**Hand-over after the visit to a cleaning equipment dealer**

The customer sells and rents machines to contractors who clean solar plants, and repairs them in its own workshop. It wants a radio-controlled robot that drives on the modules and cleans them with a powered roller brush, dry or with water from a trailing hose. It would take 300 a year. This is a middle-priced product: contractors compare prices, but a machine that stands still costs them more. Wearing parts must be easy to replace.

What they need:

- At least 1,000 m² cleaned an hour, and 35 m/min when moving between rows.
- Work on slopes of 15 degrees, on glass the robot has just wetted, with the hose dragging at 50 N.
- Six hours of cleaning without a stop to charge, from a 24 V supply on board.
- The modules are rated for 5.4 kPa of evenly spread load. Frames and clamps stand up to 15 mm above the glass.
- No more than 60 kg ready to work, without the hose. Whatever comes off in daily use must come off without tools and weigh under 15 kg.
- It must fit a trailer floor of 1,400 by 1,300 mm.
- Water at up to 10 bar. The hose must not get under the machine when it turns.
- Dust and spray to IP65, in air up to 40 °C.
- It must stop by itself at the edge of the array in both directions, and when the radio signal is lost. It must hold on the slope with the power off.
- An attachment for the contractor's safety rope, good for 500 N.

Operators walk beside the array and can't reach the machine while it works. They clean in rows and reverse often.

How it is driven, built and made is open, and so are the suppliers.

# The design

## What the glass and the working day ask

I plan for 51 kg, which is 500 N. On 15 degrees the slope pulls with 500 × sin 15° = 129 N and the hose with 50 N. A brush working at 3.2 N m drags with 3.2 / 0.065 = 49 N. That makes 228 N before rolling and starting losses.

For 1,000 m² an hour, a brush 1,140 wide at 20 m/min gives 1.14 × 20 × 60 = 1,368 m², which leaves time for turns.

## The main choices, sized at the limits

| Question | Chosen | Rejected | Why it loses |
|---|---|---|---|
| Running gear | two tracks, 100 wide, 500 between axles | four wheels 100 wide | with 30 mm contact patches: 500 N / 0.012 m² = 42 kPa |
| Heads | one, in front | front and rear | about 10 kg more brings the average to 6.0 kPa; 192 W more cuts the run to 5.8 h |
| Packs | two of 58 Ah | one | 1,392 Wh / 292 W = 4.8 h |
| Track gearmotor | motor fore and aft on a worm gearbox | in line across the body | two motors with brakes take 238 of 269 mm inside and leave no room for gears |
| Brush motor | behind the brush, by chain | on the brush's axis | head about 1,395 wide on a 1,400 floor |
| Hose | swivelling boom | fixed inlet | the tracks run over the hose in a turn |

## Pulling up the slope and staying there

A 200 W motor at 3,000 rpm gives 0.64 N m. Through 30:1 at 60% that is 11 N m a track. At the pulley's 70 mm pitch radius this is 157 N, so 314 N for both against the 228 N above. At 100 rpm and 440 mm a turn the robot does 44 m/min.

At the 20 N m peak, the key in the 14 mm shaft end carries 20 / 0.007 = 2.9 kN on about 46 mm², or 62 MPa.

The worm can be driven back. Parked, slope and hose put 90 N × 0.07 m / 30 = 0.21 N m on each motor even if the gears lose nothing. A spring-applied 0.3 N m brake on each motor's tail holds that without power.

The T10 belt has a centre guide that runs in grooves, so the wheels need no flanges. The belt slides on from the side once the idler is 16.5 mm or more forward. A jack screw tensions it and a second screw tracks it, both from outside.

## Spreading weight and passing frames

Between the end wheels the belt alone would carry little. Two sprung rollers a side press it down. Each spring pulls 58 N at 56 mm above the pivot, which is 46 N at the roller, 70 mm out. The rollers rise 20 mm before a stop, and the belly is 26 mm up.

## A head that rides on the glass

Each of two arms hooks over an 8 mm shoulder screw, so the hooks carry the head. Spring plungers keep them on and end the lift. Unplug cables and water tube, pull both plungers, lift 7 mm, and the head comes away forward.

Height bolts 39 mm below the pivot bear on the body. The brush is 154 mm ahead, so 3 mm of bolt lowers it by 12 mm. There the bolt's head meets its lock nut. The head floats up 12 degrees, which lifts the brush 32 mm over a ledge.

The brush turns at 375 rpm on an aluminium core. The left bearing floats on a wave spring, and the gearmotor slides in slots to set the chain. A silicone blade between brush and tracks wipes the glass they drive on.

## Keeping the hose off the tracks

The tracks' rear corner is 592 mm from the swivel, so the boom is 665 mm long. It passes 26 mm above the lamp. Hose drag at its tip gives about 34 N m with the boom's weight. Two bushes 22 mm apart take it at about 10 MPa, and a channel under the deck leads it into the side walls.

Water passes down the hollow spindle and through an 8 mm tube to seven fan nozzles ahead of the brush. The tube is plugged in for wet work only.

## One shut box for power and wiring

Lip seals close the drive shafts, and a foam seal closes the lid. Posts, rocker pivots, stops and axle guides go on studs clinched in the wall, so they are fitted from outside.

An ideal-diode combiner keeps one pack from feeding the other. A 40 A main fuse is followed by three 20 A branches, so a brush fault leaves the tracks live. A relay in the receiver feeds the contactor and brake coils; a lost signal opens it.

The brush motor's cable is clipped under the crossbeam. The front sensor's runs in a tube under the hood, away from the bristles. Their two plugs have different pins and can't be swapped.

## Making 300 a year

At this volume I avoid moulds and use flat blanks, bar and stock profile.

| Pieces | Material | Process | What it asks of the shape |
|---|---|---|---|
| Body, lid, hood | aluminium 5052-H32 | laser, bend; body and hood TIG welded | straight folds, nuts clinched in |
| Side plates, cheeks, arms | aluminium 6061-T6 | laser, then bored or drilled | flat outlines |
| Pulleys, idlers, rollers | acetal | turned; pulley teeth hobbed | round forms, seats reached from the ends |
| Drive shafts | stainless 17-4PH, bought hardened | turned, milled | steps that suit bar |
| Axles, pins, stubs, sprockets | stainless 303 | turned, milled | steps that suit bar |
| Posts, hubs, sleeves | aluminium 6061-T6 | turned | plain round steps |
| Crossbeam, core, boom, spray bar | aluminium 6063-T6 | sawn profile, drilled | constant section |
| Head brackets, pedestal | stainless 304 | laser, bend | one thickness each |
| Chain guard | PA12 | powder sintered | thin shell |
| Blade | silicone | cut from sheet | flat; the glass bends it |

Gearmotors, belts, brush, chain, bearings, packs, drivers, sensors and fittings are bought, so the dealer's workshop can replace them.

## Order of assembly and service

1. Weld the body; fit posts and head brackets.
2. Put the gearmotors in through the hatch, then shafts, hubs and pulleys from outside.
3. Add rollers, idler, belt and springs. The side plate, with its two handles on, centres on the shaft's bearing before its screws go into their 7 mm holes.
4. Drop in the motor drivers and the chassis, wired on the bench, then trays, packs and lid.
5. Screw on the pedestal with its swivel and boom.
6. Build the head apart and hook it on.

For a belt change the side plate comes off, the rocker springs are unhooked and the idler slides forward; the body stays shut. For a new brush the hood, chain guard, chain, sprocket and drive plate come off; whether that is easy enough is to be tried in the workshop. To open the lid fully, the boom must first be swung aside.

## Check against the brief

Three points still hold up the release, for safety: the drive shafts' fatigue, named below the table, isn't worked out yet, nor are edges met at a slant and a sideways pull on the rope eyes.

| Target | Verdict |
|---|---|
| 1,000 m²/h; 35 m/min | 44 m/min met by calculation, forward only. 1,368 m²/h is without a pause, so turns and reversing may take 27% of the hour: to be timed |
| 15 degrees, wet | Pull met: about 294 N with starting, against 2 × 20 / 0.07 = 571 N at the peak. The tread needs a friction of about 228 / 483 = 0.47, more where brush and blade carry part of the weight: to be tested on wet glass |
| Six hours | 2,784 Wh / 292 W (brush 192, tracks 120 N × 0.33 m/s / 0.48 = 83, controls 17) = 9.5 h on the level, and 7.3 h uphill at a steady 120 + 129 = 249 N; to be tested |
| 5.4 kPa | Average 500 N / 0.1 m² = 5.0 kPa, within the limit up to 55 kg. Local peaks under wheels and lugs are higher: to be tested. The end wheels carry 500 − 4 × 46 = 316 N, about 26 kPa on 30 mm patches. This stays open: the buyer must ask the module makers what local load they allow, and more rollers may be needed |
| 15 mm ledges | The belly clears them by about 9 mm; the tracks' climb on wet glass is to be tested. The right end plate is 30 mm up at the brush and sinks with it. The height bolts stop at 3 mm, which lowers the brush by 3 × 154 / 39 = 12 mm and leaves the plate 18 mm up, enough for the tread's 1.5 mm lugs to wear off; with 5 mm of bolt it would be only 10 mm up |
| 60 kg; pieces under 15 kg | About 51 kg, to be weighed; packs 7.2 kg, head about 10 kg, no tools. The 27 kg that are left could be dropped if they had to be held by the tracks, so each side plate has two handles, for two people |
| Trailer floor | Met: 1,254 wide, 1,113 long with the boom astern |
| 10 bar | The push-in fittings are rated at 16, as ones rated at 10 would have no margin for surges. Hose and joints are to be pressure-tested |
| Hose clear of the tracks | Boom reaches 73 mm past their corner; to be tested in turns. The head's front corner, 718 mm from the swivel, is beyond the boom's tip, so the hose could get under the brush: a longer boom has to be worked out |
| IP65 | To be tested |
| 40 °C | Losses of 65 W in cleaning warm the body by an estimated 10 K, before any sun. Black paint would add about 0.9 × 1,000 W/m² × 0.18 m² = 162 W and bring it to 75 °C, so body and lid are white. White still takes in about 0.3 × 1,000 W/m² × 0.18 m² = 54 W, so the body warms by 10 × 119 / 65 = 18 K, to 58 °C. The tracks are slowed from 60 °C, and packs and electronics are ordered for that: too close to call met, and to be tested in full sun |
| Edge stop | Forward: the sensor is over 370 mm ahead of the front axle, where the tracks leave the glass, for an estimated stop of 160 mm; to be tested on wet glass. Reverse: the sensor is only 90 mm behind the rear axle, too near for a stop from full speed. The controller limits reverse to 20 m/min, for a stop of at most 160 × 20 / 44 = 73 mm, to be tested too. That holds only for an edge met squarely: beyond 20 degrees of slant a track's rear corner is over it before the sensor. A sensor at each rear corner is needed, and isn't in the model yet |
| Signal loss, holding | Brakes suffice by calculation; function to be tested |
| Rope, 500 N | Eyes rated for 140 kg in line; the 3 mm wall is to be pull-tested. Across the slope the rope pulls sideways, which that rating doesn't cover: swivelling eyes are needed, and the wall worked out for it |
| Price | Not costed: suppliers' quotes for 300 a year are still needed |

The acetal wheels are my other trade-off. They need no paint or grease, but outgrow the belt in heat. I estimate that 200 N of tension at 20 °C becomes 1,200 N at 70 °C, which would bring a drive shaft of 303 near its fatigue limit. A broken shaft cuts its track off from the brake, so the shafts are of hardened 17-4PH stainless. Their fatigue at 1,200 N a run has still to be worked out, at the shoulders and at the ends of the keyways, with the bending shared between gearbox and side plate. Tension must be set at about 20 °C, and no higher than 200 N a run.

design.py (build123d, millimetres) builds the pieces and their assembly, and ends with product, the parts list, where each made piece names the folder of its shop programs. Its other words: bodies: what moves as one, the first standing still; joins: how the copies of a body hold; joints: a tree, each at 0 in the pose drawn; stops: copies that meet at the end of a range; couples: gears, screws, belts and cables; rolls: how it runs on the floor; springs: their two ends; cables: drawn only; order: each copy with the way it comes from, and how far; show: about six seconds of the product at work; along: threaded on before the wire is fixed; yearly: how many are made in a year; spec: the ratings, loads, sizes and flows of such a product; drives: what moves each axis. Part 1 of 4:

FILE: design.py
"""Tracked solar module cleaner: a radio-controlled vehicle that pushes a hooded roller brush and trails a hose from a boom.

x runs rearward from the drive axle, the robot's left is -y, z = 0 is the glass.
"""
import math

from build123d import *
from build123d.topology.shape_core import SkipClean


SIDES = (-1, 1)  # left, right
PITCH = {3: 0.5, 4: 0.7, 5: 0.8, 6: 1.0, 8: 1.25, 12: 1.5, 16: 1.5}
CLEAR = {3: 3.4, 4: 4.5, 5: 5.5, 6: 6.6, 8: 9.0}
CLINCH = {3: (4.2, 6.3, 1.5), 4: (5.4, 7.9, 2.0), 5: (6.4, 8.7, 2.0), 6: (8.7, 11.0, 4.0)}  # hole, body, height
G18_D, G18_PITCH, G18_CORE = 9.73, 0.907, 8.8  # G1/8 pipe thread
SLIP, TIGHT, PLASTIC_PRESS = 0.02, 0.01, 0.09  # play of a slip fit; interference between metals, and with plastic
EDGE = 0.5  # lead-in chamfer
THIN = 1.5  # sheet of the hood, and its bend radius

# Body
FRONT, REAR, HALF = -77, 572, 137.5
DECK = 160
BELLY = 26
NOSE_X, NOSE_Z = -45, 124
WALL, WALL_BEND = 3, 4
INNER, FLOOR = HALF - WALL, BELLY + WALL
HATCH_X, HATCH_L, HATCH_W, HATCH_R = 304, 406, 218, 12
COAMING_H = 12.5
DECK_BEAM = (76, 20)  # width, depth
SOCKET_Y, SOCKET_Z, SOCKET_D = 27, 100, 20
SWITCH_AT, SWITCH_CUT = (-100, 126), (22, 28)
METER_AT, METER_CUT = (92, 127), (45, 26)
REAR_SENSOR_Z = 138
GLAND_AT, BREATHER_AT = (-46, 96), (46, 96)
# The safety rope takes the eye on the side of its anchor, so it never crosses under the rear sensor; each eye lies 54 degrees off that beam
EYE_Y, EYE_Z, EYE_WASHER = 100, 50, (24, 8.4, 2)

# Lid
LID_X, LID_L, LID_W, LID_TOP, SKIRT, LID_T = 310, 444, 244, 180, 15, 2
LID_FRONT, LID_UNDER = LID_X - LID_L / 2, LID_TOP - LID_T
TAB_W, TAB_L, LID_SEAM = 70, 10, 0.2
HINGE_X, HINGE_Y, HINGE_Z = 81, 86, 172
HINGE_FEET, HINGE_SCREWS, HINGE_SCREW_Z = 21, 7, 171.5
CATCH_X, CATCH_Y, CATCH_FEET = 521, 60, 17
LAMP_STEM = 16
SEAL_W, SEAL_T = 11, 8

# Track: T10 belt with a K13 centre guide
AXLE_Z, WHEELBASE, TRACK_W, SPAN = 75, 500, 100, 114
TRACK_Y = HALF + SPAN / 2
BELT_PITCH, PULLEY_TEETH, PULLEY_R = 10, 44, 69.1
TOOTH_H, TOOTH_TIP, TOOTH_ROOT, BELT_BACK = 2.5, 3.5, 5.3, 2
BELT_L = PULLEY_TEETH * BELT_PITCH + 2 * WHEELBASE
GUIDE_W, GUIDE_TIP, GUIDE_H = 13, 8, 6.5
GROOVE_FLOOR, GROOVE_DEPTH, GROOVE_FLANK = 8.6, 7, 20  # measured from the belt's tooth roots
TREAD_BASE, LUG_ROWS, LUGS_ACROSS = 2.4, 160, 10
PULLEY_MODULE, PULLEY_SHIFT, PULLEY_BACKLASH = 3, 1, 0.8  # a stock hob, set out to give T10 grooves
DISH_D, DISH_DEPTH, WEB_T = 120, 9, 12
CUP_D = 110
WINDOWS, WINDOW_D, WINDOW_R, WINDOW_TURN, IDLER_TURN = 3, 22, 43, 90, 170
HUB_D, HUB_BOSS, HUB_FLANGE_D, HUB_FLANGE_T, HUB_PILOT, HUB_SCREW_R = 32, 12, 58, 8, 22, 22.5
IDLER_R, IDLER_WEB = PULLEY_R - TOOTH_H, 36
SLEEVE_D, AXLE_FLATS, AXLE_GAP, AXLE_SHORT = 20, (12, 9), 0.5, 0.3  # flats: across, length

# Side plate and what stands between it and the wall
PLATE_T = 6
PLATE_IN, PLATE_OUT = HALF + SPAN, HALF + SPAN + PLATE_T
PLATE_ENDS, NECK, PLATE_HALF, RAMPS = (-4, 517), 25, 43, (48, 80, 421, 445)
PLATE_WINDOW = (180, 310, -8, 15)
SPARE_HOLES = [(186, 29, 8), (311, 29, 8), (120, -6, 6)]  # place, diameter
PLATE_HANDLES = [(106, 0), (332, 29)]  # the vehicle's centre of mass lies between them, with packs or without
POST_X, POST_RISE, POST_D = (92, 411), 29, 16
POSTS = [(x, AXLE_Z + k * POST_RISE) for x in POST_X for k in (-1, 1)]
POST_FLATS, PIVOT_FLATS, STOP_FLATS = (13, 8), (10, 7), (17, 8)  # for a spanner: across, length
PLATE_HOLE = 7  # lets the plate find its place on the drive shaft's bearing
PIVOT = (235, AXLE_Z - POST_RISE)
KEEPER_R = 18
SLOT_W, SLOT_FROM, SLOT_TO = 8.5, 481, 516  # the belt's guide passes over both rims with the idler at 483.5 or less
SLIDER = (34, 18, 10)
JACK_X, JACK_BLOCK, JACK_SCREWS, JACK_BOLT = 454, (12, 32, 14), 10, 45
AXLE_GUIDE_X, AXLE_GUIDE_H, AXLE_GUIDE_T, GUIDE_STUDS = (452, 530), 44, 8, [(461, 0), (522, -14), (522, 14)]
GUIDE_END, TRACKING_Y, TRACKING_SCREW = SLOT_FROM - SLEEVE_D / 2, HALF + 5, 30

# Ball bearings: bore, outside, width
SHAFT_BEARING, IDLER_BEARING, ROLLER_BEARING = (15, 28, 7), (15, 32, 9), (8, 22, 7)
BRUSH_BEARING = (12, 24, 6)
SEAT_STEP = 4  # how much smaller the bore behind a seat is

# Suspension: two forks, interleaved on one pivot
ROLLER_D, ROLLER_L, ROLLER_REACH = 60, 76, 70
ROLLER_Z = AXLE_Z - IDLER_R + ROLLER_D / 2
FORK_W, FORK_SHIFT, CHEEK_T = 80, 2.6, 4
EAR, EAR_R, BOSS_R = (37, 56), 9, 13
PIVOT_D, COLLAR_L, BUSH_D = 12, 72.4, 14
AXLE_WAIST, PIN_D = 12, 10
HOOK_W, POST_GROOVE, PIN_GROOVE = 3, 10, 7
STOP_Z, STOP_D, STOP_L = 113, 20, 20
SPRING_D, SPRING_WIRE = 16, 2.2
# Length inside the hooks, which bear on the far sides of their grooves; free length; coils. Each pulls 58 N, and 113 or 96 N at the stop.
# The hooks are extended half rounds, 19 or more long inside: their mouth of 13.5 passes over a post's groove with the coils clear of its shoulders
FRONT_SPRING, REAR_SPRING = ((round(math.hypot(abs(x - PIVOT[0]) - EAR[0], EAR[1] - 2 * POST_RISE) + (POST_GROOVE + PIN_GROOVE) / 2, 1), free, coils)
                             for x, free, coils in zip(POST_X, (96, 121), (25, 36)))

# Track drive: size 030 worm gearbox with a NEMA 23 input
CARRIER_D, CARRIER_T, CARRIER_BOSS, LIP_SEAL = 80, 8, 8, (20, 30, 5)
FACE_RING, FACE_GROOVE = (42, 2), (3, 1.5)  # O-ring: bore, cord; its groove: width, depth
BOX_FACE, BOX_HUB, BOX_PILOT, BOX_PCD, BOX_BORE = 28, 31.5, 55, 65, 14
BOX_Y = INNER - CARRIER_T - BOX_FACE
WORM_Z, WORM_RATIO, MOTOR_X, MOTOR_L, MOTOR_W, MOTOR_HOLES = 30, 30, 55, 103, 57, 47.14
BRAKE_X, BRAKE_D, BRAKE_L = MOTOR_X + MOTOR_L, 48, 16
SHAFT_HOLE, SHAFT_D, HUB_BORE = 36, 22, 17
SHAFT_FILLET = 1.5  # at the hub's shoulder, where the belt bends the shaft most; the hub's chamfer clears it
LAND_L, LAND_LEAD = 18, (1, 2.5)  # the lip seal's land; its lead-in: depth, length
WEB_Y = TRACK_Y + TRACK_W / 2 - DISH_DEPTH - WEB_T
HUB_Y = WEB_Y - HUB_FLANGE_T - HUB_BOSS
SHAFT_Y = BOX_Y - BOX_HUB + 2
KEY_W, KEY_L, KEY_SEAT = 5, 28, 3  # DIN 6885
BOX_KEY_Y, HUB_KEY_Y = BOX_Y, HUB_Y + 18
BOX_SCREWS = [(BOX_PCD / 2 * math.cos(a), BOX_PCD / 2 * math.sin(a)) for a in map(math.radians, range(45, 360, 90))]

# Batteries and electrics
PACK, PACK_X, PAD_T = (154, 204, 112), (264, 426), 5
PACK_SOCKET, PACK_HANDLE = (-52, 70), (18, 120, 23)
TRAY_T, TRAY_PLAY, TRAY_H = 2, 1.5, 34  # with this play a tilted pack can't wedge
STRAP_X, STRAP_W, STRAP_SLOT_Z = 40, 25, 22
PACK_SCREWS = [(x, y) for x in (-55, 55) for y in (-75, 75)]
DRIVER_AT, DRIVER_SCREWS = (130, 83), [(x, y) for x in (-43, 43) for y in (-20, 20)]
DRIVER_SOCKETS, DRIVER_EDGE, DRIVER_SOCKET_Z = {"supply": 24, "control": 8, "phases": -8, "hall": -24}, -23, 18
CHASSIS_X, CHASSIS_W, CHASSIS_T = (-62, 181), 104, TRAY_T
SHIELD_W, SHIELD_Z, SHIELD_TOP = 210, (62, 140), 158
CHASSIS_SCREWS = [(x, y) for x in (-52, 166) for y in (-43, 43)]
CHASSIS_TOP = FLOOR + CHASSIS_T
BOARD_Z, BOARD, STANDOFF_L = 110, (100, 90, 1.6), 10
BOARD_SCREWS = [(x, y) for x in (-45, 45) for y in (-40, 40)]
BOARD_PLUGS = {"supply": (-44, 15), "brush": (-44, -5), "control": (-36, 29), "coil": (-32, -39), "front sensor": (-17, -39), "left driver": (3, -39), "rear sensor": (24, -39),
               "receiver": (-31.5, 39), "switch": (-17.5, 39), "meter": (-7, 39), "right driver": (10, 39), "lamp": (28, 39), "left brake": (14, -29), "right brake": (-14, -29)}
XT60_PITCH = 7.2
RECEIVER_AT = (-40, 0)
# Power units on the chassis: place and turn; reach of the feet; body; M6 studs. The fuses and the negative busbar lie under the hatch
FUSE = ((110, 0, 90), 29, (46, 18, 14), [(-15, 0), (15, 0)])
BRANCHES = ((131, 0, 90), 45, (78, 22, 14), [(-32, 0), (32, 0)])
WAYS, WAY_FUSE, WAY_SCREW = {"left": -19.5, "right": -6.5, "brush": 6.5, "control": 19.5}, 4.5, -6  # along the fuse block; across it
BUS = ((151, 0, 90), 43, (72, 14, 10), [(x, 0) for x in (-27, -9, 9, 27)])
COMBINER = ((70, 0, 90), 36, (60, 36, 20), [(20, 0), (0, 0), (-20, 0)])
CONTACTOR = ((10, -24, 0), 24, (36, 36, 38), [(10, 0), (-10, 0)])
TERMINAL_H, LUG_STACK, TERMINAL_NUT = 12, 3.6, 5  # no stud takes more than two ring lugs of 1 and a washer of 1.6, so 3.4 stand over its nut
STUDS = [(x, y + k * feet) if turn else (x + k * feet, y) for (x, y, turn), feet, *_ in (FUSE, BRANCHES, COMBINER, CONTACTOR, BUS) for k in SIDES]

# Head mount
BRACKET_T, BRACKET_BEND, BRACKET_IN, BRACKET_OUT, BRACKET_Z = 3, 4, 92, 124, (45, 118)
BRACKET_TIP, BRACKET_SCREW_Y, BRACKET_SCREW_Z = (-136, 74), 103, (59, 82, 105)
HEAD_PIVOT, SHOULDER_D, SHOULDER_L, HOOK_DROP = (-113, 78), 8, 12, 7  # shoulder screw ISO 7379
HEAD_PIN, HEAD_PIN_D, PLUNGER_THREAD, PLUNGER_STROKE = (-118, 56), 8, 12, 5
HEAD_DROP, HEAD_LIFT, PIN_PLAY = 8, 12, 0.3  # the plunger's slot: degrees below and above level, play a side
ARM_T, ARM_Y, ARM_END, HOOK_END = 10, 130, -87, -101
HEEL_Z, HEIGHT_BOLT_Z, HEIGHT_BOLT = 32, 39, 16  # the bolt's head meets its lock nut after 3 mm
FOOT_T, FOOT_W, FOOT_SCREWS = 5, 46, 15
COUNTERSINK = 11.2  # ISO 10642 M5

# Head: the crossbeam is a 20 x 40 profile with 6 mm slots
BEAM_X, BEAM_Z, BEAM_L, CELL = -173, 67, 1206, 20
BEAM_FRONT, BEAM_REAR, BEAM_TOP = BEAM_X - CELL / 2, BEAM_X + CELL / 2, BEAM_Z + CELL
SLOT_Z = (BEAM_Z - CELL / 2, BEAM_Z + CELL / 2)
T_SLOT = [(3.1, 0), (3.1, 1.8), (5.5, 1.8), (5.5, 3.4), (2.8, 6.1)]  # half width, depth
END_T, END_Y, LIP_D = 8, BEAM_L / 2, 20
HANDLE_Y, HANDLE_SPAN, HANDLE_H, HANDLE_FOOT = 268, 120, 50, 7
BRUSH_AT, BRUSH_D, BRUSH_L = (-267, 65), 130, 1140
CORE_D, CORE_BORE, CORE_L, CORE_SCREW_Y = 30, 24, 1184, 583
CORE_SEAT, CORE_SEAT_L, PLUG_D, PLUG_L = 25, 25, 24.9, 22  # the reamed ends, and the stubs in them
BRUSH_SLEEVE = (40, CORE_D + 0.2)
STUB_SHOULDER, SLINGER_D, SLINGER_T = 15, 36, 6
IDLE_SEAT, WAVE_SPRING = 7, (23.6, 19.6, 1.5)  # depth of the floating bearing's seat; its spring as fitted
IDLE_BEARING_Y = END_Y + IDLE_SEAT - WAVE_SPRING[2] - BRUSH_BEARING[2]
HOOD = [(-358, 92), (-358, 133), (-252, 150), (-217, 136), (-184, BEAM_TOP + THIN), (BEAM_REAR, BEAM_TOP + THIN)]
HOOD_L, HOOD_X = 1200, HOOD[0][0]
HOOD_SCREW_Y = [-585 + 234 * k for k in range(6)]
CAP_HEM, CAP_NOTCH = [(-184, 66), (-246, 62), (-292, 78)], 21
FLAP_SCREWS = [(-305, 88), (-230, 70), (-192, 74)]
NOTCH_W, NOTCH_L, NOTCH_Z = 22, 26, 126
GROMMET_D, GROMMET_DOWN, GROMMET_Z, CONDUIT_Y = 12, 17, 121, -40
CONDUIT_D, CONDUIT_WALL, CONDUIT_FROM, CONDUIT_LEGS, CONDUIT_R, CONDUIT_TURN = 8, 1, 20, (86, 30), 32, 38
CONDUIT_BUSH = (4.6, CONDUIT_D - 2 * CONDUIT_WALL, 4, 7.6)  # bore, outside, length, flange
CLIP_Y, CLIP_DROP = (95, 230, 365), 5
SPRAY_L, SPRAY_W, SPRAY_Z, SPRAY_BORE, FIN_T, FIN_TOP = 1060, 14, (96, 113), 6.8, 5, 128
SPRAY_X, BORE_Z, INLET_GAP = HOOD_X + THIN + SPRAY_W / 2, sum(SPRAY_Z) / 2, 18
SPRAY_SCREW_Z, SPRAY_SCREW_Y = 117, [s * y for s in SIDES for y in (250, 268, 507)]
NOZZLE_Y = [165 * k for k in range(-3, 4)]
SENSOR_Z, SENSOR_EARS, SHELF_L, SHELF_W, SHELF_DROP, SHELF_T = 124, 22, 54, 58, 9, 3
SENSOR_SCREWS = [(x, y) for x in (11, 47) for y in (-15, 15)]
BLADE_T, BLADE_L, BLADE_KNEE, BLADE_R, BLADE_TURN = 4, 1190, 20.5, 37, 65
BLADE_TOP, BLADE_SET, BAR_T, BAR_H, BAR_SQUEEZE = 67, 3, 8, 15, 0.4
BAR_X, BAR_SCREW_Y = BEAM_FRONT - BLADE_T + BAR_SQUEEZE - BAR_T / 2, [-550 + 220 * k for k in range(6)]

# Brush drive: 06B chain
CHAIN_PITCH, CHAIN_ROLLER, SPROCKET_TEETH, CHAIN_RUN = 9.525, 6.35, 14, 16
SPROCKET_R = CHAIN_PITCH / 2 / math.sin(math.pi / SPROCKET_TEETH)
SPROCKET_OD, SPROCKET_T, SPROCKET_HUB, SPROCKET_L = 46.8, 5.3, 28, 15
TOOTH_RELIEF = (1.2, 4.5)  # ISO 606 side relief, which leads the teeth in between the chain's plates: width, height
SPROCKET_Y, SPROCKET_SCREW = END_Y + END_T + 1, 4.5
CENTRES = CHAIN_RUN * CHAIN_PITCH
GEARMOTOR_AT = (BRUSH_AT[0] + CENTRES, BRUSH_AT[1])
GEARMOTOR_L, GEARMOTOR_PILOT, GEARMOTOR_SCREWS = 156, 32, [(x, y) for x in (-17.5, 17.5) for y in (-17.5, 17.5)]
TAKE_UP = (-1, 4)  # the gearmotor slides so far in its slots, to set the chain's sag at 3 mm
GEARMOTOR_SEAT, SEAT_AT = GEARMOTOR_PILOT + 0.4, (GEARMOTOR_AT[0] + sum(TAKE_UP) / 2, GEARMOTOR_AT[1])
SMALL_KEY_W, SMALL_KEY_L, SMALL_KEY_SEAT = 4, 12, 2.5  # DIN 6885
GUARD_R, GUARD_APEX, GUARD_H, GUARD_WALL = 34, (-225, 88, 16), 25, 2
GUARD_SCREWS = [(x, BRUSH_AT[1]) for x in (-226, -153)]

# Swivel and boom
PEDESTAL_L, PEDESTAL_W, PEDESTAL_H, PEDESTAL_T, PEDESTAL_FOOT, PEDESTAL_EYE = 72, 70, 69, 4, 58, 44
PEDESTAL_SCREWS = [(x, y) for x in (-21, 21) for y in (-49, 49)]
SWIVEL_X, SWIVEL_Z = 36, DECK + PEDESTAL_H
SWIVEL_D, SWIVEL_H, SWIVEL_LIFT, WEEP_D, WEEP_Z = 28, 34, 3.5, 3, 15
SWIVEL_BUSH, SEAT_TOP = (18, 20, 10), 35  # bore, outside, length; 22 apart, they bear the boom's 34 N m at 10 MPa
NOSE_D, NOSE_PLAY, NOSE_TOP, WATERWAY = 10, 0.3, 60.5, 5
RING_Z, RING_GROOVE = 47, (7.6, 2.1)  # O-ring 7 x 1.5
SPIGOT_L, THRUST_WASHER, END_FLOAT, E_CLIP = 19, (14, 10, 1), 0.2, (14, 7, 0.9)  # they hold the hub down against 79 N at 10 bar
SHANK, SHANK_L, SPINDLE_WASHER = 16, 16, (50, 17, 3)  # M16 x 1.5
BOOM_W, BOOM_WALL, BOOM_L, BOOM_Z, BOOM_TURN = 25, 1.5, 665, 21.5, -22
HOSE_SLOT, HOSE_D, ELBOW_Z, ELBOW_W, ELBOW_TOP = (95, 230, 14), 11, 59, 22, 67
# The lock nut is run to the thread's end, and the elbow down on it and back, by less than a turn, until it points along the boom; the nut is
# then drawn up against it, and its ring seals thread and face. The gap under the nut is 2.4 to 3.9, which leaves the elbow 5 threads or more
LOCK_NUT, LOCK_GAP, LOCK_RING = (24, 6.5), 3, (20, 1.5)  # across flats, height; the ring's outside, thickness


# ---------------------------------------------------------------- features

CUT = Mode.SUBTRACT


def at(origin, z=(0, 0, 1), x=None):
    """The place whose Z axis points along z."""
    return Plane(origin, x_dir=x or ((0, 1, 0) if abs(z[0]) > 0.5 else (1, 0, 0)), z_dir=z).location


class Rod(BasePartObject):
    """A cylinder along Z from z0 to z1."""

    def __init__(self, d, z0, z1, mode=Mode.ADD):
        super().__init__(Solid.make_cylinder(d / 2, abs(z1 - z0), Plane.XY.offset(min(z0, z1))), mode=mode)


class Block(BasePartObject):
    """A box between two values on each axis, its upright edges rounded by r."""

    def __init__(self, xs, ys, zs, r=0, mode=Mode.ADD):
        box = Solid.make_box(*(abs(b - a) for a, b in (xs, ys, zs)), Plane((min(xs), min(ys), min(zs))))
        super().__init__(box.fillet(r, box.edges().filter_by(Axis.Z)) if r else box, mode=mode)


class Turned(BasePartObject):
    """A profile of (radius, z) points revolved about Z."""

    def __init__(self, *points, mode=Mode.ADD):
        super().__init__(Solid.revolve(Face(Wire.make_polygon([(r, 0, z) for r, z in points])), 360, Axis.Z), mode=mode)


class Hexagon(BasePartObject):
    """A hexagon prism along Z, sized across its flats."""

    def __init__(self, flats, z0, z1, mode=Mode.ADD):
        corners = [Vector(flats / math.sqrt(3), 0, z0).rotate(Axis.Z, 60 * k) for k in range(6)]
        super().__init__(Solid.extrude(Face(Wire.make_polygon(corners)), (0, 0, z1 - z0)), mode=mode)


def drill_depth(d, depth):
    """How deep the tap drill's full diameter goes under a blind thread."""
    return depth + 3 * PITCH[d]


class TappedHole(Turned):
    """A blind metric thread down -Z, with its tap drill's run-out and point."""

    def __init__(self, d, depth):
        core, end = (d - PITCH[d]) / 2, drill_depth(d, depth)
        super().__init__((0, 0), (d / 2, 0), (d / 2, -depth), (core, -depth), (core, -end), (0, -end - core * math.tan(math.radians(20))), mode=CUT)


class Groove(Turned):
    """A square groove down to the diameter d, from z on."""

    def __init__(self, d, z, width):
        super().__init__((d / 2, z), (2 * d, z), (2 * d, z + width), (d / 2, z + width), mode=CUT)


class Flats(BasePartObject):
    """Two flats that face along Y, from z0 to z1."""

    def __init__(self, across, z0, z1):
        super().__init__(Part([Solid.make_box(2 * across, across, z1 - z0, Plane((-across, y, z0))) for y in (across / 2, -1.5 * across)]), mode=CUT)


class GuideGroove(Turned):
    """The groove for the belt's guide in a wheel of radius r; sunk is how much of its depth the belt's teeth take up."""

    def __init__(self, r, z, sunk=0):
        floor = r - GROOVE_DEPTH + sunk
        mouth = GROOVE_FLOOR / 2 + (r + 1 - floor) * math.tan(math.radians(GROOVE_FLANK))
        super().__init__((floor, z - GROOVE_FLOOR / 2), (r + 1, z - mouth), (r + 1, z + mouth), (floor, z + GROOVE_FLOOR / 2), mode=CUT)


def rims(part, *places):
    """The round edges about Z at the given (diameter, z) places."""
    return [e for e in part.edges().filter_by(GeomType.CIRCLE) for d, z in places if abs(2 * e.radius - d) < 1e-3 and (e.arc_center - Vector(0, 0, z)).length < 1e-3]


def outline(*corners):
    """A face through corners (x, y), or (x, y, radius) where they are rounded."""
    face = Face(Wire.make_polygon([c[:2] for c in corners]))
    for c in corners:
        if len(c) > 2:
            face = face.fillet_2d(c[2], [face.vertices().sort_by_distance((*c[:2], 0))[0]])
    return face if face.normal_at().Z > 0 else -face


def strip(points, t, r):
    """The section of bent sheet: points follow one face, the metal lies on their left, r is the inside radius."""
    path = [Vector(*p) for p in points]
    ways = [(b - a).normalized() for a, b in zip(path, path[1:])]
    near, far = [], []
    for p, a, b in zip(path, [ways[0], *ways], [*ways, ways[-1]]):
        q = p + Vector(-a.Y - b.Y, a.X + b.X) * (t / (1 + a.dot(b)))
        turn = a.cross(b).Z
        near.append((p.X, p.Y, r + t * (turn > 0))[:3 if abs(turn) > 1e-6 else 2])
        far.append((q.X, q.Y, r + t * (turn < 0))[:3 if abs(turn) > 1e-6 else 2])
    return outline(*near, *far[::-1])


def channel(width, height, t=THIN):
    """A U section that stands on y = 0."""
    return strip([(-width / 2, height), (-width / 2, 0), (width / 2, 0), (width / 2, height)], t, t)


def hull(*discs):
    """The outline round discs (x, y, radius), given counter-clockwise."""
    normals = []
    for (x0, y0, r0), (x1, y1, r1) in zip(discs, discs[1:] + discs[:1]):
        normals.append(math.atan2(y1 - y0, x1 - x0) - math.acos((r0 - r1) / math.hypot(x1 - x0, y1 - y0)))
    arcs = []
    for (x, y, r), a, b in zip(discs, normals[-1:] + normals[:-1], normals):
        sweep = (b - a) % math.tau
        arcs.append([(x + r * math.cos(a + sweep * f), y + r * math.sin(a + sweep * f)) for f in (0, 0.5, 1)])
    return Face(Wire([e for arc, after in zip(arcs, arcs[1:] + arcs[:1]) for e in (Edge.make_three_point_arc(*arc), Edge.make_line(arc[2], after[0]))]))


def mirrored(half):
    """A symmetric row of points from its half at positive x."""
    return [*half, *((-x, *rest) for x, *rest in half[::-1])]


def polar(r, degrees):
    return r * math.cos(math.radians(degrees)), r * math.sin(math.radians(degrees))


def make_tube(outside, bore, length):
    with BuildPart() as p:
        Rod(outside, 0, length)
        Rod(bore, 0, length, CUT)
    return p.part


# ---------------------------------------------------------------- body

TUB_SCREWS = ([(px + x, y) for px in PACK_X for x, y in PACK_SCREWS] + CHASSIS_SCREWS
              + [(DRIVER_AT[0] + x, s * DRIVER_AT[1] + y) for s in SIDES for x, y in DRIVER_SCREWS])
HINGE_NUTS = [(HINGE_X, s * HINGE_Y + k * HINGE_FEET) for s in SIDES for k in SIDES]
CATCH_NUTS = [(CATCH_X, s * CATCH_Y + k * CATCH_FEET) for s in SIDES for k in SIDES]
PEDESTAL_NUTS = [(SWIVEL_X + x, y) for x, y in PEDESTAL_SCREWS]
WALL_STUDS, GUIDE_HOLES = [*POSTS, PIVOT, (PIVOT[0], STOP_Z)], [(x, AXLE_Z + z) for x, z in GUIDE_STUDS]


def make_tub():
    """Belly and both side walls. The running gear goes on from outside, on studs that are clinched into the walls."""
    with BuildPart() as p:
        extrude(Plane.YZ.offset(FRONT) * strip([(-HALF, DECK), (-HALF, BELLY), (HALF, BELLY), (HALF, DECK)], WALL, WALL_BEND), REAR - FRONT)
        r = WALL + WALL_BEND
        extrude(Plane.XZ * outline((FRONT, BELLY), (REAR, BELLY), (REAR, DECK, r), (NOSE_X, DECK, r), (FRONT, NOSE_Z, r)), HALF, both=True, mode=Mode.INTERSECT)
        with BuildSketch(Plane.XZ):
            with Locations((0, AXLE_Z)):
                Circle(SHAFT_HOLE / 2)
                with Locations(*BOX_SCREWS):
                    Circle(CLEAR[6] / 2)
            with Locations(*WALL_STUDS, *GUIDE_HOLES):
                Circle(6 / 2)
        extrude(amount=HALF, both=True, mode=CUT)
        with Locations(*TUB_SCREWS):
            Rod(CLEAR[4], BELLY, FLOOR, CUT)
    return p.part


def make_deck():
    """Front wall, sloped nose, deck and rear wall in one strip, welded between the tub's walls."""
    with BuildPart() as p:
        extrude(Plane.XZ * strip([(REAR, FLOOR), (REAR, DECK), (NOSE_X, DECK), (FRONT, NOSE_Z), (FRONT, FLOOR)], WALL, WALL_BEND), INNER, both=True)
        fillet(p.edges().filter_by(Axis.X).group_by(Axis.Z)[0], WALL_BEND)
        with BuildSketch(Plane.XY.offset(DECK)):
            with Locations((HATCH_X, 0)):
                RectangleRounded(HATCH_L, HATCH_W, HATCH_R)
            with Locations(*PEDESTAL_NUTS):
                Circle(CLEAR[5] / 2)
            with Locations(*HINGE_NUTS, *CATCH_NUTS):
                Circle(CLINCH[3][0] / 2)
        extrude(amount=-WALL, mode=CUT)
        with BuildSketch(Plane.YZ.offset(FRONT)):
            with Locations(*[(s * SOCKET_Y, SOCKET_Z) for s in SIDES]):
                Circle(SOCKET_D / 2 + 0.2)
            with Locations(*[(s * BRACKET_SCREW_Y, z) for s in SIDES for z in BRACKET_SCREW_Z]):
                Circle(CLINCH[6][0] / 2)
        extrude(amount=WALL, mode=CUT)
        with BuildSketch(Plane.YZ.offset(REAR)):
            with Locations(SWITCH_AT):
                Rectangle(*SWITCH_CUT)
            with Locations(METER_AT):
                Rectangle(*METER_CUT)
            with Locations(GLAND_AT, BREATHER_AT):
                Circle(6.2)  # M12 cable gland and breather
            with Locations(*[(s * EYE_Y, EYE_Z) for s in SIDES]):
                Circle(EYE_WASHER[1] / 2)
            with Locations(*[(s * SENSOR_EARS, REAR_SENSOR_Z) for s in SIDES]):
                Circle(CLINCH[4][0] / 2)
        extrude(amount=-WALL, mode=CUT)
    return p.part


def make_deck_beam():
    """A channel under the pedestal, which takes the boom's 33 N m into the side walls; z = 0 lies on the deck."""
    with BuildPart() as p:
        extrude(Plane.XZ * channel(*DECK_BEAM, WALL), INNER, both=True)
        with Locations(*PEDESTAL_SCREWS):
            Rod(CLINCH[5][0], 0, WALL, CUT)
    return p.part


def make_coaming():
    """Half of the upstand round the hatch."""
    x, y = HATCH_L / 2, HATCH_W / 2
    with BuildPart() as p:
        extrude(strip([(-x, 0), (-x, y), (x, y), (x, 0)], WALL, HATCH_R), COAMING_H)
    return p.part


def make_lid():
    """Its top face is z = 0. The skirts close at the corners, and the rear one is parted by a finger tab."""
    flat_l, flat_w, end_w = LID_L / 2 - 2 * LID_T, LID_W / 2 - 2 * LID_T, LID_W / 2 - LID_T - LID_SEAM
    with BuildPart() as p:
        extrude(Plane.YZ * channel(LID_W, SKIRT, LID_T).rotate(Axis.Z, 180), flat_l, both=True)
        extrude(Plane.XZ * channel(LID_L, SKIRT, LID_T).rotate(Axis.Z, 180), flat_w, both=True)
        for s in SIDES:
            Block((-LID_L / 2, LID_L / 2), (s * (LID_W / 2 - LID_T), s * LID_W / 2), (-SKIRT, -2 * LID_T))
            Block((s * (LID_L / 2 - LID_T), s * LID_L / 2), (-end_w, end_w), (-SKIRT, -2 * LID_T))
        Block((flat_l - LID_T, LID_L), (-TAB_W / 2 - 2, TAB_W / 2 + 2), (-SKIRT, 0), mode=CUT)
        extrude(outline(*[(x, y, *r) for y, x, *r in mirrored([(TAB_W / 2, flat_l - LID_T), (TAB_W / 2, LID_L / 2 + TAB_L, 8)])]), -LID_T)
        Rod(LAMP_STEM + 0.4, -LID_T, 0, CUT)
        with Locations(*[at((-LID_L / 2, s * HINGE_Y + k * HINGE_SCREWS, HINGE_SCREW_Z - LID_TOP), (1, 0, 0)) for s in SIDES for k in SIDES]):
            Rod(CLEAR[3], 0, LID_T, CUT)
    return p.part


def make_lid_seal():
    """Extra-soft closed-cell EPDM sponge. The coaming's rim sinks 31% into it at 12 kPa, which is 23 N at the catches' 80 N."""
    with BuildPart() as p:
        with BuildSketch():
            RectangleRounded(HATCH_L + WALL + SEAL_W, HATCH_W + WALL + SEAL_W, HATCH_R + (WALL + SEAL_W) / 2)
            RectangleRounded(HATCH_L + WALL - SEAL_W, HATCH_W + WALL - SEAL_W, HATCH_R + (WALL - SEAL_W) / 2, mode=CUT)
        extrude(amount=SEAL_T)
    return p.part


TRAY_L, TRAY_W = (v + 2 * (TRAY_PLAY + TRAY_T) for v in PACK[:2])


def make_battery_tray():
    with BuildPart() as p:
        extrude(Plane.YZ * channel(TRAY_W, TRAY_H, TRAY_T), TRAY_L / 2 - 2 * TRAY_T, both=True)
        extrude(Plane.XZ * channel(TRAY_L, TRAY_H, TRAY_T), TRAY_W / 2 - 2 * TRAY_T, both=True)
        with BuildSketch(Plane.XZ):
            with Locations((STRAP_X, STRAP_SLOT_Z)):
                SlotCenterToCenter(STRAP_W + 1, 4)
        extrude(amount=TRAY_W, both=True, mode=CUT)
        with Locations(*PACK_SCREWS):
            Rod(CLINCH[4][0], 0, TRAY_T, CUT)
    return p.part


def make_battery_pad():
    with BuildPart() as p:
        with BuildSketch():
            RectangleRounded(PACK[0] - 4, PACK[1] - 4, 6)
            RectangleRounded(80, 120, 10, mode=CUT)
            with Locations(*PACK_SCREWS):
                Circle(6, mode=CUT)
        extrude(amount=PAD_T)
    return p.part


def make_chassis():
    """Carries the power units, receiver and board, and is wired on the bench. Its upstand screens the front pack from the motors' heat."""
    front, rear = CHASSIS_X
    (low, high), top, neck, wing = (z - FLOOR for z in SHIELD_Z), SHIELD_TOP - FLOOR, CHASSIS_W / 2, SHIELD_W / 2
    with BuildPart() as p:
        extrude(Plane.XZ * strip([(front, 0), (rear, 0), (rear, top)], CHASSIS_T, CHASSIS_T), wing, both=True)
        shield = outline(*mirrored([(neck, 0), (neck, low, 4), (wing, low, 6), (wing, high, 6), (neck, high, 4), (neck, top, 4)]))
        extrude(Plane.YZ.offset(front) * shield, rear - front, mode=Mode.INTERSECT)
        with Locations(*CHASSIS_SCREWS):
            Rod(CLINCH[4][0], 0, CHASSIS_T, CUT)
        with Locations(*STUDS):
            Rod(4, 0, CHASSIS_T, CUT)
        with Locations(*[at((rear, y, BOARD_Z - FLOOR + z), (-1, 0, 0)) for y, z in BOARD_SCREWS]):
            Rod(CLINCH[3][0], 0, CHASSIS_T, CUT)
    return p.part


def make_control_board():
    with BuildPart() as p:
        with BuildSketch():
            Rectangle(*BOARD[:2])
            with Locations(*BOARD_SCREWS):
                Circle(1.6, mode=CUT)
        extrude(amount=BOARD[2])
    return p.part


def make_sensor_bracket():
    """The wall is x = 0, the screws in it are at z = 0."""
    under = -SHELF_DROP - SHELF_T
    with BuildPart() as p:
        extrude(Plane.XZ * strip([(0, 6), (0, under), (SHELF_L, under)], SHELF_T, SHELF_T), SHELF_W / 2, both=True)
        fillet(p.edges().filter_by(Axis.Z).group_by(Axis.X)[-1], 6)
        fillet(p.edges().filter_by(Axis.X).group_by(Axis.Z)[-1], 3)
        with Locations(*SENSOR_SCREWS):
            Rod(CLEAR[3], under, -SHELF_DROP, CUT)
        with Locations(*[at((0, s * SENSOR_EARS, 0), (1, 0, 0)) for s in SIDES]):
            Rod(CLEAR[4], 0, SHELF_T, CUT)
    return p.part


# ---------------------------------------------------------------- running gear

END_THREAD, SHORT_THREAD, AXLE_THREAD = 16, 10, 20  # how deep the ends of posts, pins and axles are tapped
PLATE_HANDLE_HOLES = [(x + k * HANDLE_SPAN / 2, z) for x, z in PLATE_HANDLES for k in SIDES]


def make_side_plate():
    """The drive axle is its origin; one plate serves both sides."""
    a, b, c, d = RAMPS
    x0, x1, z0, z1 = PLATE_WINDOW
    upper = [(PLATE_ENDS[0], NECK), (a, NECK, 20), (b, PLATE_HALF, 20), (c, PLATE_HALF, 15), (d, NECK, 15), (PLATE_ENDS[1], NECK)]
    with BuildPart() as p:
        with BuildSketch():
            add(outline(*upper, *((x, -z, *r) for x, z, *r in upper[::-1])))
            with Locations(*[(x, 0) for x in PLATE_ENDS]):
                Circle(NECK)
            add(outline((x0, z0, 3), (x1, z0, 18), (x1, z1, 3), (x0, z1, 18)), mode=CUT)
            with Locations(((SLOT_FROM + SLOT_TO) / 2, 0)):
                SlotCenterToCenter(SLOT_TO - SLOT_FROM, SLOT_W, mode=CUT)
        extrude(amount=PLATE_T)
        Hole(SHAFT_BEARING[1] / 2)
        chamfer(rims(p, (SHAFT_BEARING[1], 0), (SHAFT_BEARING[1], PLATE_T)), EDGE)
        with Locations(*[(k * KEEPER_R, 0) for k in SIDES]):
            Hole(5 / 2)  # M5
        with Locations(*[(x, z - AXLE_Z) for x, z in (*POSTS, PIVOT)]):
            Hole(PLATE_HOLE / 2)
        with Locations(*[(JACK_X, k * JACK_SCREWS) for k in SIDES]):
            Hole(CLEAR[5] / 2)
        with Locations(*PLATE_HANDLE_HOLES):
            Hole(5 / 2)  # M5
        for x, z, d in SPARE_HOLES:
            with Locations((x, z)):
                Hole(d / 2)
    return p.part


def make_bar(d, length, thread, depth=END_THREAD, middle=None):
    """A round bar about z = 0, tapped at both ends; middle is the (diameter, length) of a collar."""
    with BuildPart() as p:
        Rod(d, -length / 2, length / 2)
        chamfer(p.edges().filter_by(GeomType.CIRCLE), EDGE)
        if middle:
            Rod(middle[0], -middle[1] / 2, middle[1] / 2)
        with Locations(*[at((0, 0, k * length / 2), (0, 0, k)) for k in SIDES]):
            TappedHole(thread, depth)
    return p.part


def make_post():
    """The upper posts take a spring's hook in their groove."""
    with BuildPart() as p:
        add(make_bar(POST_D, SPAN, 6))
        Groove(POST_GROOVE, -HOOK_W / 2, HOOK_W)
        Flats(POST_FLATS[0], SPAN / 2 - POST_FLATS[1], SPAN / 2)
    return p.part


def make_pivot_pin():
    with BuildPart() as p:
        add(make_bar(PIVOT_D - 2 * SLIP, SPAN, 6, middle=(POST_D, COLLAR_L)))
        Flats(PIVOT_FLATS[0], SPAN / 2 - PIVOT_FLATS[1], SPAN / 2)
    return p.part


def make_roller_axle():
    return make_bar(ROLLER_BEARING[0] - SLIP, FORK_W, 5, SHORT_THREAD, (AXLE_WAIST, ROLLER_L - 2 * ROLLER_BEARING[2]))


AXLE_ENDS = (AXLE_GAP - SPAN / 2, SPAN / 2 - AXLE_SHORT)


def make_idler_axle():
    """Its screw draws the shoulder, both inner rings and the sleeve against the side plate. The flatted end slides in the guide."""
    (inner, outer), seat = AXLE_ENDS, IDLER_BEARING[0] - SLIP
    with BuildPart() as p:
        Rod(SLEEVE_D, inner, -IDLER_WEB / 2)
        Rod(seat, -IDLER_WEB / 2, outer)
        chamfer(rims(p, (SLEEVE_D, inner), (seat, outer)), EDGE)
        Flats(AXLE_FLATS[0], inner, inner + AXLE_FLATS[1])
        with Locations((0, 0, outer)):
            TappedHole(8, AXLE_THREAD)
        with Locations(at((0, 0, TRACKING_Y - TRACK_Y), (1, 0, 0))):
            Hole(5 / 2)  # M5
    return p.part


def make_axle_guide():
    """A fork on the outside of the wall, inside the idler's dish. The axle's tracking screw bears on its throat, and is turned from astern."""
    (front, rear), edge, jaw = AXLE_GUIDE_X, AXLE_GUIDE_H / 2, AXLE_FLATS[0] / 2 + 0.15
    upper = [(front, edge, 8), (rear, edge, 4), (rear, jaw, 2), (GUIDE_END, jaw, 2)]
    with BuildPart() as p:
        extrude(outline(*upper, *((x, -z, r) for x, z, r in upper[::-1])), AXLE_GUIDE_T)
        with Locations(*GUIDE_STUDS):
            Hole(CLEAR[6] / 2)
    return p.part


def make_spring_pin():
    with BuildPart() as p:
        add(make_bar(PIN_D, FORK_W, 5, SHORT_THREAD))
        Groove(PIN_GROOVE, FORK_SHIFT - HOOK_W / 2, HOOK_W)
    return p.part


def make_rocker_stop():
    with BuildPart() as p:
        Rod(STOP_D, 0, STOP_L)
        chamfer(p.edges().filter_by(GeomType.CIRCLE), EDGE)
        Hole(6 / 2)  # M6
        Flats(STOP_FLATS[0], 0, STOP_FLATS[1])
    return p.part


CHEEK_AXLE, CHEEK_EAR = (ROLLER_REACH, ROLLER_Z - PIVOT[1]), EAR


def make_rocker_cheek():
    """A bell crank about its origin: roller outward, spring pin above."""
    with BuildPart() as p:
        extrude(hull((0, 0, BOSS_R), (*CHEEK_AXLE, 11), (*CHEEK_EAR, EAR_R)), CHEEK_T)
        Hole(BUSH_D / 2)
        with Locations(CHEEK_AXLE, CHEEK_EAR):
            Hole(CLEAR[5] / 2)
        with Locations((36, 16)):
            Hole(15)
    return p.part


def make_wheel(r, length, bearing, web, groove_z=0):
    """A smooth grooved wheel about z = 0 with a bearing seat in each face of its web."""
    seat, bore = bearing[1] - PLASTIC_PRESS, bearing[1] - SEAT_STEP
    with BuildPart() as p:
        Rod(2 * r, -length / 2, length / 2)
        chamfer(p.edges().filter_by(GeomType.CIRCLE), 1)
        Hole(bore / 2)
        for k in SIDES:
            if web < length:
                Rod(DISH_D, k * web / 2, k * length / 2, CUT)
            Rod(seat, k * (web / 2 - bearing[2]), k * web / 2, CUT)
        chamfer(rims(p, (seat, web / 2), (seat, -web / 2)), EDGE)
        GuideGroove(r, groove_z, TOOTH_H)
    return p.part


def make_roller():
    return make_wheel(ROLLER_D / 2, ROLLER_L, ROLLER_BEARING, ROLLER_L, FORK_SHIFT)


def make_idler():
    with BuildPart() as p:
        add(make_wheel(IDLER_R, TRACK_W, IDLER_BEARING, IDLER_WEB))
        with PolarLocations(WINDOW_R, WINDOWS, IDLER_TURN):
            Hole(WINDOW_D / 2)
    return p.part


def make_axle_ring():
    return make_tube(AXLE_WAIST, ROLLER_BEARING[0] + 0.2, (FORK_W - ROLLER_L) / 2)


def make_idler_sleeve():
    return make_tube(SLEEVE_D, IDLER_BEARING[0] + 0.2, (SPAN - IDLER_WEB) / 2)


def make_idler_spacer():
    return make_tube(SLEEVE_D, IDLER_BEARING[0] + 0.2, IDLER_WEB - 2 * IDLER_BEARING[2])


def make_front_spring():
    return make_tube(SPRING_D, SPRING_D - 2 * SPRING_WIRE, FRONT_SPRING[0])


def make_rear_spring():
    return make_tube(SPRING_D, SPRING_D - 2 * SPRING_WIRE, REAR_SPRING[0])


def make_slider():
    """Clamps the idler's axle to the slot in the side plate."""
    with BuildPart() as p:
        Box(*SLIDER, align=(Align.CENTER, Align.CENTER, Align.MIN))
        Hole(SLOT_W / 2)
    return p.part


def make_jack_block():
    with BuildPart() as p:
        Box(*JACK_BLOCK, align=(Align.CENTER, Align.CENTER, Align.MIN))
        with Locations(*[(0, k * JACK_SCREWS) for k in SIDES]):
            Hole(5 / 2)  # M5
        with Locations(at((0, 0, JACK_BLOCK[2] / 2), (1, 0, 0))):
            Hole(6 / 2)  # M6
    return p.part


def tooth_gap():
    """One gap of the T10 pulley on +x, as the hob generates it."""
    pitch_r, angle = PULLEY_MODULE * PULLEY_TEETH / 2, math.radians(20)
    root = pitch_r + PULLEY_MODULE * (PULLEY_SHIFT - 1.25)
    half = (math.pi / 2 - 2 * PULLEY_SHIFT * math.tan(angle)) / PULLEY_TEETH + PULLEY_BACKLASH / 2 / pitch_r - math.tan(angle) + angle
    flank = []
    for r in (root, (root + PULLEY_R + 1) / 2, PULLEY_R + 1):
        a = math.acos(pitch_r * math.cos(angle) / r)
        flank.append(polar(r, math.degrees(half + math.tan(a) - a)))
    other = [(x, -y) for x, y in flank]
    return Face(Wire([Edge.make_three_point_arc(*other), Edge.make_line(other[2], flank[2]), Edge.make_three_point_arc(*flank[::-1]), Edge.make_three_point_arc(flank[0], (root, 0), other[0])]))


HUB_SCREWS = [polar(HUB_SCREW_R, a) for a in range(WINDOW_TURN, WINDOW_TURN + 360, 60)]


def make_pulley_blank(r=PULLEY_R):
    """A cup, open toward the body; its web is near the outer face."""
    web = WEB_Y - TRACK_Y
    with BuildPart() as p:
        Rod(2 * r, -TRACK_W / 2, TRACK_W / 2)
        Rod(CUP_D, -TRACK_W / 2, web, CUT)
        Rod(DISH_D, web + WEB_T, TRACK_W / 2, CUT)
        Hole(HUB_D / 2)
        chamfer(rims(p, (HUB_D, web), (DISH_D, TRACK_W / 2), (CUP_D, -TRACK_W / 2)), 1)
    return p.part


def make_drive_pulley():
    with BuildPart() as p:
        add(make_pulley_blank())
        GuideGroove(PULLEY_R, 0)
        with BuildSketch():
            with PolarLocations(0, PULLEY_TEETH):
                add(tooth_gap())
        extrude(amount=TRACK_W / 2, both=True, mode=CUT)
        with PolarLocations(WINDOW_R, WINDOWS, WINDOW_TURN):
            Hole(WINDOW_D / 2)
        with Locations(*HUB_SCREWS):
            Hole(CLEAR[5] / 2)
    return p.part


HUB_L = HUB_BOSS + HUB_FLANGE_T + HUB_PILOT
HUB_KEYWAY = HUB_BORE / 2 + KEY_W - KEY_SEAT + 0.3


def make_pulley_hub():
    with BuildPart() as p:
        Rod(HUB_D - 2 * SLIP, 0, HUB_L)
        Rod(HUB_FLANGE_D, HUB_BOSS, HUB_BOSS + HUB_FLANGE_T)
        Hole(HUB_BORE / 2)
        chamfer(rims(p, (HUB_D - 2 * SLIP, 0), (HUB_D - 2 * SLIP, HUB_L)), EDGE)
        chamfer(rims(p, (HUB_BORE, 0)), SHAFT_FILLET)
        Block((0, HUB_KEYWAY), (-KEY_W / 2, KEY_W / 2), (0, HUB_L), mode=CUT)
        with Locations(*HUB_SCREWS):
            Hole(5 / 2)  # M5
        with Locations(at((0, 0, HUB_BOSS / 2), (-1, 0, 0))):
            Rod(5, 0, HUB_D, CUT)  # M5 set screw
    return p.part


SHAFT_L, SHAFT_COLLAR = PLATE_OUT - SHAFT_Y, BOX_Y + BOX_HUB - SHAFT_Y
LAND_END = SHAFT_COLLAR + LAND_L
SHAFT_KEYS = [(BOX_BORE, BOX_KEY_Y - SHAFT_Y), (HUB_BORE, HUB_KEY_Y - SHAFT_Y)]  # diameter, middle


def make_drive_shaft():
    """From the gearbox's hollow shaft at z = 0 to the bearing in the side plate. The seal's land is finished to Ra 0.5, below the middle
    that collet and V-blocks grip."""
    land, (depth, length) = LIP_SEAL[0] / 2, LAND_LEAD
    with BuildPart() as p:
        Rod(BOX_BORE - SLIP, 0, SHAFT_L)
        Turned((0, SHAFT_COLLAR), (land - depth, SHAFT_COLLAR), (land, SHAFT_COLLAR + length), (land, LAND_END), (0, LAND_END))
        Rod(SHAFT_D, LAND_END, HUB_Y - SHAFT_Y)
        Rod(HUB_BORE - SLIP, HUB_Y - SHAFT_Y, SHAFT_L - SHAFT_BEARING[2])
        Rod(SHAFT_BEARING[0] + TIGHT, SHAFT_L - SHAFT_BEARING[2], SHAFT_L)
        chamfer(rims(p, (BOX_BORE - SLIP, 0), (SHAFT_BEARING[0] + TIGHT, SHAFT_L)), EDGE)
        chamfer(rims(p, (SHAFT_D, LAND_END)), EDGE)
        fillet(rims(p, (HUB_BORE - SLIP, HUB_Y - SHAFT_Y)), SHAFT_FILLET)
        for d, z in SHAFT_KEYS:
            with BuildSketch(Plane((d / 2 - KEY_SEAT, 0, z), x_dir=(0, 0, 1), z_dir=(1, 0, 0))):
                SlotOverall(KEY_L, KEY_W)
            extrude(amount=KEY_W, mode=CUT)
        with Locations((0, 0, SHAFT_L)):
            TappedHole(6, END_THREAD)
    return p.part


CARRIER_L, PILOT_DEPTH = CARRIER_T + CARRIER_BOSS, 3

def make_carrier_blank():
    """z = 0 lies on the gearbox and takes its pilot; the boss passes through the wall and holds the shaft's lip seal."""
    _, seat, width = LIP_SEAL
    boss, pilot = SHAFT_HOLE - 0.2, BOX_PILOT + 2 * SLIP
    with BuildPart() as p:
        Rod(CARRIER_D, 0, CARRIER_T)
        Rod(boss, CARRIER_T, CARRIER_L)
        Hole((seat - SEAT_STEP) / 2)
        Rod(pilot, 0, PILOT_DEPTH, CUT)
        Rod(seat, CARRIER_L - width, CARRIER_L, CUT)
        chamfer(rims(p, (boss, CARRIER_L), (seat, CARRIER_L), (pilot, 0)), EDGE)
    return p.part


def make_seal_carrier():
    """It is clamped metal to metal between gearbox and wall; the O-ring in its face is squeezed 25%."""
    width, depth = FACE_GROOVE
    inside, outside = ((sum(FACE_RING) + k * width) / 2 for k in SIDES)
    with BuildPart() as p:
        add(make_carrier_blank())
        Turned((inside, CARRIER_T - depth), (outside, CARRIER_T - depth), (outside, CARRIER_T), (inside, CARRIER_T), mode=CUT)
        with Locations(*BOX_SCREWS):
            Hole(CLEAR[6] / 2)
    return p.part


# ---------------------------------------------------------------- head


def make_head_bracket(side):
    """A gusseted angle on the front wall, in the vehicle's coordinates. The plunger runs unloaded in the curved slot, whose front end stops the lift."""
    low, top = BRACKET_Z
    arm = Vector(HEAD_PIN) - Vector(HEAD_PIVOT)
    level, spare = math.degrees(math.atan2(arm.Y, arm.X)), math.degrees(PIN_PLAY / arm.length)
    with BuildPart() as p:
        extrude(Plane.XY.offset(low) * strip([(FRONT, BRACKET_IN), (FRONT, BRACKET_OUT), (BRACKET_TIP[0], BRACKET_OUT)], BRACKET_T, BRACKET_BEND), top - low)
        web = outline((FRONT, low), (FRONT, top), (FRONT - 10, top, 4), (*BRACKET_TIP, 10), (BRACKET_TIP[0], low, 6))
        extrude(Plane.XZ * web, -HALF, mode=Mode.INTERSECT)
        fillet(p.edges().filter_by(Axis.X).group_by(Axis.Y)[0], 5)
        with Locations(*[at((FRONT, BRACKET_SCREW_Y, z), (-1, 0, 0)) for z in BRACKET_SCREW_Z]):
            Rod(CLEAR[6], 0, BRACKET_T, CUT)
        with BuildSketch(Plane.XZ.offset(-BRACKET_OUT)):
            with BuildLine(mode=Mode.PRIVATE):
                swing = CenterArc(HEAD_PIVOT, arm.length, level - HEAD_LIFT + spare, HEAD_LIFT + HEAD_DROP - spare)
            SlotArc(swing, HEAD_PIN_D + 2 * PIN_PLAY)
            with Locations(HEAD_PIVOT):
                Circle(6.2 / 2)
        extrude(amount=BRACKET_T, mode=CUT)
        if side < 0:
            mirror(about=Plane.XZ, mode=Mode.REPLACE)
    return p.part


def make_left_head_bracket():
    return make_head_bracket(-1)


def make_right_head_bracket():
    return make_head_bracket(1)


ARM_FRONT, ARM_THREAD = BEAM_REAR + FOOT_T, 17


def make_head_arm():
    """Its x and y are the vehicle's x and z. The hook drops over the pivot screw and carries the head; the heel takes the height bolt."""
    low, (x, z), r = BEAM_Z - CELL, HEAD_PIVOT, SHOULDER_D / 2 + 0.1
    floor, lip = (z - HOOK_DROP + k * (r + 0.2) for k in SIDES)
    throat = [(ARM_END, floor - 4, 3), (HOOK_END, floor, 10), (x - r, floor, r), (x - r, z), (x + r, z), (x + r, lip, 1), (HOOK_END - 2, lip, 3), (HOOK_END, BEAM_TOP, 2)]
    with BuildPart() as p:
        extrude(outline((ARM_FRONT, low), (-128, low, 6), (-115, HEEL_Z, 4), (ARM_END, HEEL_Z, 2), *throat, (ARM_FRONT, BEAM_TOP)), ARM_T)
        with Locations(HEAD_PIVOT):
            Hole(r)
        with Locations(HEAD_PIN):
            Hole(PLUNGER_THREAD / 2)  # M12 x 1.5
        with Locations(*[at((ARM_FRONT, z, ARM_T / 2), (-1, 0, 0)) for z in SLOT_Z]):
            TappedHole(5, ARM_THREAD)
        with Locations(at((ARM_END, HEIGHT_BOLT_Z, ARM_T / 2), (1, 0, 0))):
            TappedHole(6, ARM_THREAD)
    return p.part


def make_arm_foot():
    """z = 0 lies on the arm; the countersinks face the beam."""
    with BuildPart() as p:
        with BuildSketch():
            RectangleRounded(FOOT_W, 2 * CELL, 3)
        extrude(amount=FOOT_T)
        with GridLocations(2 * FOOT_SCREWS, CELL, 2, 2):
            Hole(CLEAR[5] / 2)
        with Locations(*[(0, k * CELL / 2, FOOT_T) for k in SIDES]):
            CounterSinkHole(CLEAR[5] / 2, COUNTERSINK / 2, counter_sink_angle=90)
    return p.part


def beam_section():
    slot = outline(*[(x, CELL / 2 - depth) for x, depth in mirrored(T_SLOT)])
    with BuildSketch() as s:
        RectangleRounded(2 * CELL, CELL, 1.5)
        for k in SIDES:
            with Locations((k * CELL / 2, 0)):
                for turn in (0, 180, -90 * k):
                    add(slot, rotation=turn, mode=CUT)
                Circle(2.1, mode=CUT)
        add(outline(*mirrored([(2.6, -8.2), (2.6, -6.3), (6.1, -2.8), (6.1, 2.8), (2.6, 6.3), (2.6, 8.2)])), mode=CUT)
    return s.sketch


BEAM_THREAD = 15


def make_crossbeam():
    """Along Z, its height along X."""
    with BuildPart() as p:
        extrude(beam_section(), BEAM_L / 2, both=True)
        with Locations(*[at((j * CELL / 2, 0, k * BEAM_L / 2), (0, 0, k)) for j in SIDES for k in SIDES]):
            Rod(5, -BEAM_THREAD, 0, CUT)  # M5
    return p.part


def make_end_plate(shape, seat_z, depth):
    """Its x and y are the vehicle's x and z; the brush bearing's seat opens at seat_z."""
    with BuildPart() as p:
        extrude(shape, END_T)
        with Locations(BRUSH_AT):
            Hole(LIP_D / 2)
            Rod(BRUSH_BEARING[1], seat_z - depth, seat_z + depth, CUT)
        with Locations(*[(BEAM_X, z) for z in SLOT_Z]):
            Hole(CLEAR[5] / 2)
        with Locations((BAR_X, SLOT_Z[0])):
            Hole(CLEAR[4] / 2)
    return p.part


def make_end_arm():
    """The slim left end: a hook round the floating bearing, and an upright on the beam."""
    x, z = BRUSH_AT
    with BuildSketch() as s:
        with Locations(BRUSH_AT):
            Circle(22)
        add(outline((x - 30, z + 4), (x + 30, z - 2), (x + 30, z + 30), (x - 30, z + 30)), mode=CUT)
        with Locations(BRUSH_AT):
            Circle(16.5)
        add(outline((x, z - 22), (BEAM_REAR + 2, z - 22, 5), (BEAM_REAR + 2, BEAM_TOP + 1, 5), (BEAM_FRONT - 2, BEAM_TOP + 1, 3), (BEAM_FRONT - 2, z - 1, 3), (x, z - 1)))
    return make_end_plate(s.sketch, 0, IDLE_SEAT)


def guard_outline(grow=0):
    return hull((*BRUSH_AT, GUARD_R + grow), (*SEAT_AT, GUARD_R + grow), (*GUARD_APEX[:2], GUARD_APEX[2] + grow))


def make_drive_plate_blank():
    with BuildSketch() as s:
        add(guard_outline(1))
        with Locations(SEAT_AT):
            RectangleRounded(2 * GUARD_R + 4, 2 * GUARD_R + 4, 5)
            SlotCenterToCenter(TAKE_UP[1] - TAKE_UP[0], GEARMOTOR_SEAT, mode=CUT)
    return make_end_plate(s.sketch, END_T, BRUSH_BEARING[2])


def make_drive_plate():
    """The right end: it carries bearing, gearmotor and guard. A spanner reaches the gearmotor's bolts behind the chain."""
    with BuildPart() as p:
        add(make_drive_plate_blank())
        with BuildSketch():
            with Locations(SEAT_AT), Locations(*GEARMOTOR_SCREWS):
                SlotCenterToCenter(TAKE_UP[1] - TAKE_UP[0], CLEAR[5])
        extrude(amount=END_T, mode=CUT)
        with Locations(*GUARD_SCREWS):
            Hole(4 / 2)  # M4
    return p.part


def make_chain_guard():
    """Open toward +z, where it lies on the drive plate."""
    with BuildPart() as p:
        extrude(guard_outline(), GUARD_H)
        fillet(p.edges().group_by(Axis.Z)[0], 2.5)
        extrude(Plane.XY.offset(GUARD_WALL) * guard_outline(-GUARD_WALL), GUARD_H, mode=CUT)
        with Locations(*GUARD_SCREWS):
            Rod(11, GUARD_WALL, GUARD_H)
            Hole(CLEAR[4] / 2)
    return p.part


STUB_Y = CORE_L / 2 - PLUG_L
STUB_KEY_Z = SPROCKET_Y + SPROCKET_L / 2 - STUB_Y


def make_brush_core():
    """Aluminium like the beam, so both grow alike. The wet brush sags 0.3 mm on it and whirls at 1,700 rpm."""
    with BuildPart() as p:
        Rod(CORE_D, -CORE_L / 2, CORE_L / 2)
        Hole(CORE_BORE / 2)
        with Locations(*[at((0, 0, k * CORE_L / 2), (0, 0, k)) for k in SIDES]):
            Rod(CORE_SEAT, -CORE_SEAT_L, 0, CUT)
        with Locations(*[at((0, 0, k * CORE_SCREW_Y), (0, 1, 0)) for k in SIDES]):
            Hole(CLEAR[6] / 2)
    return p.part
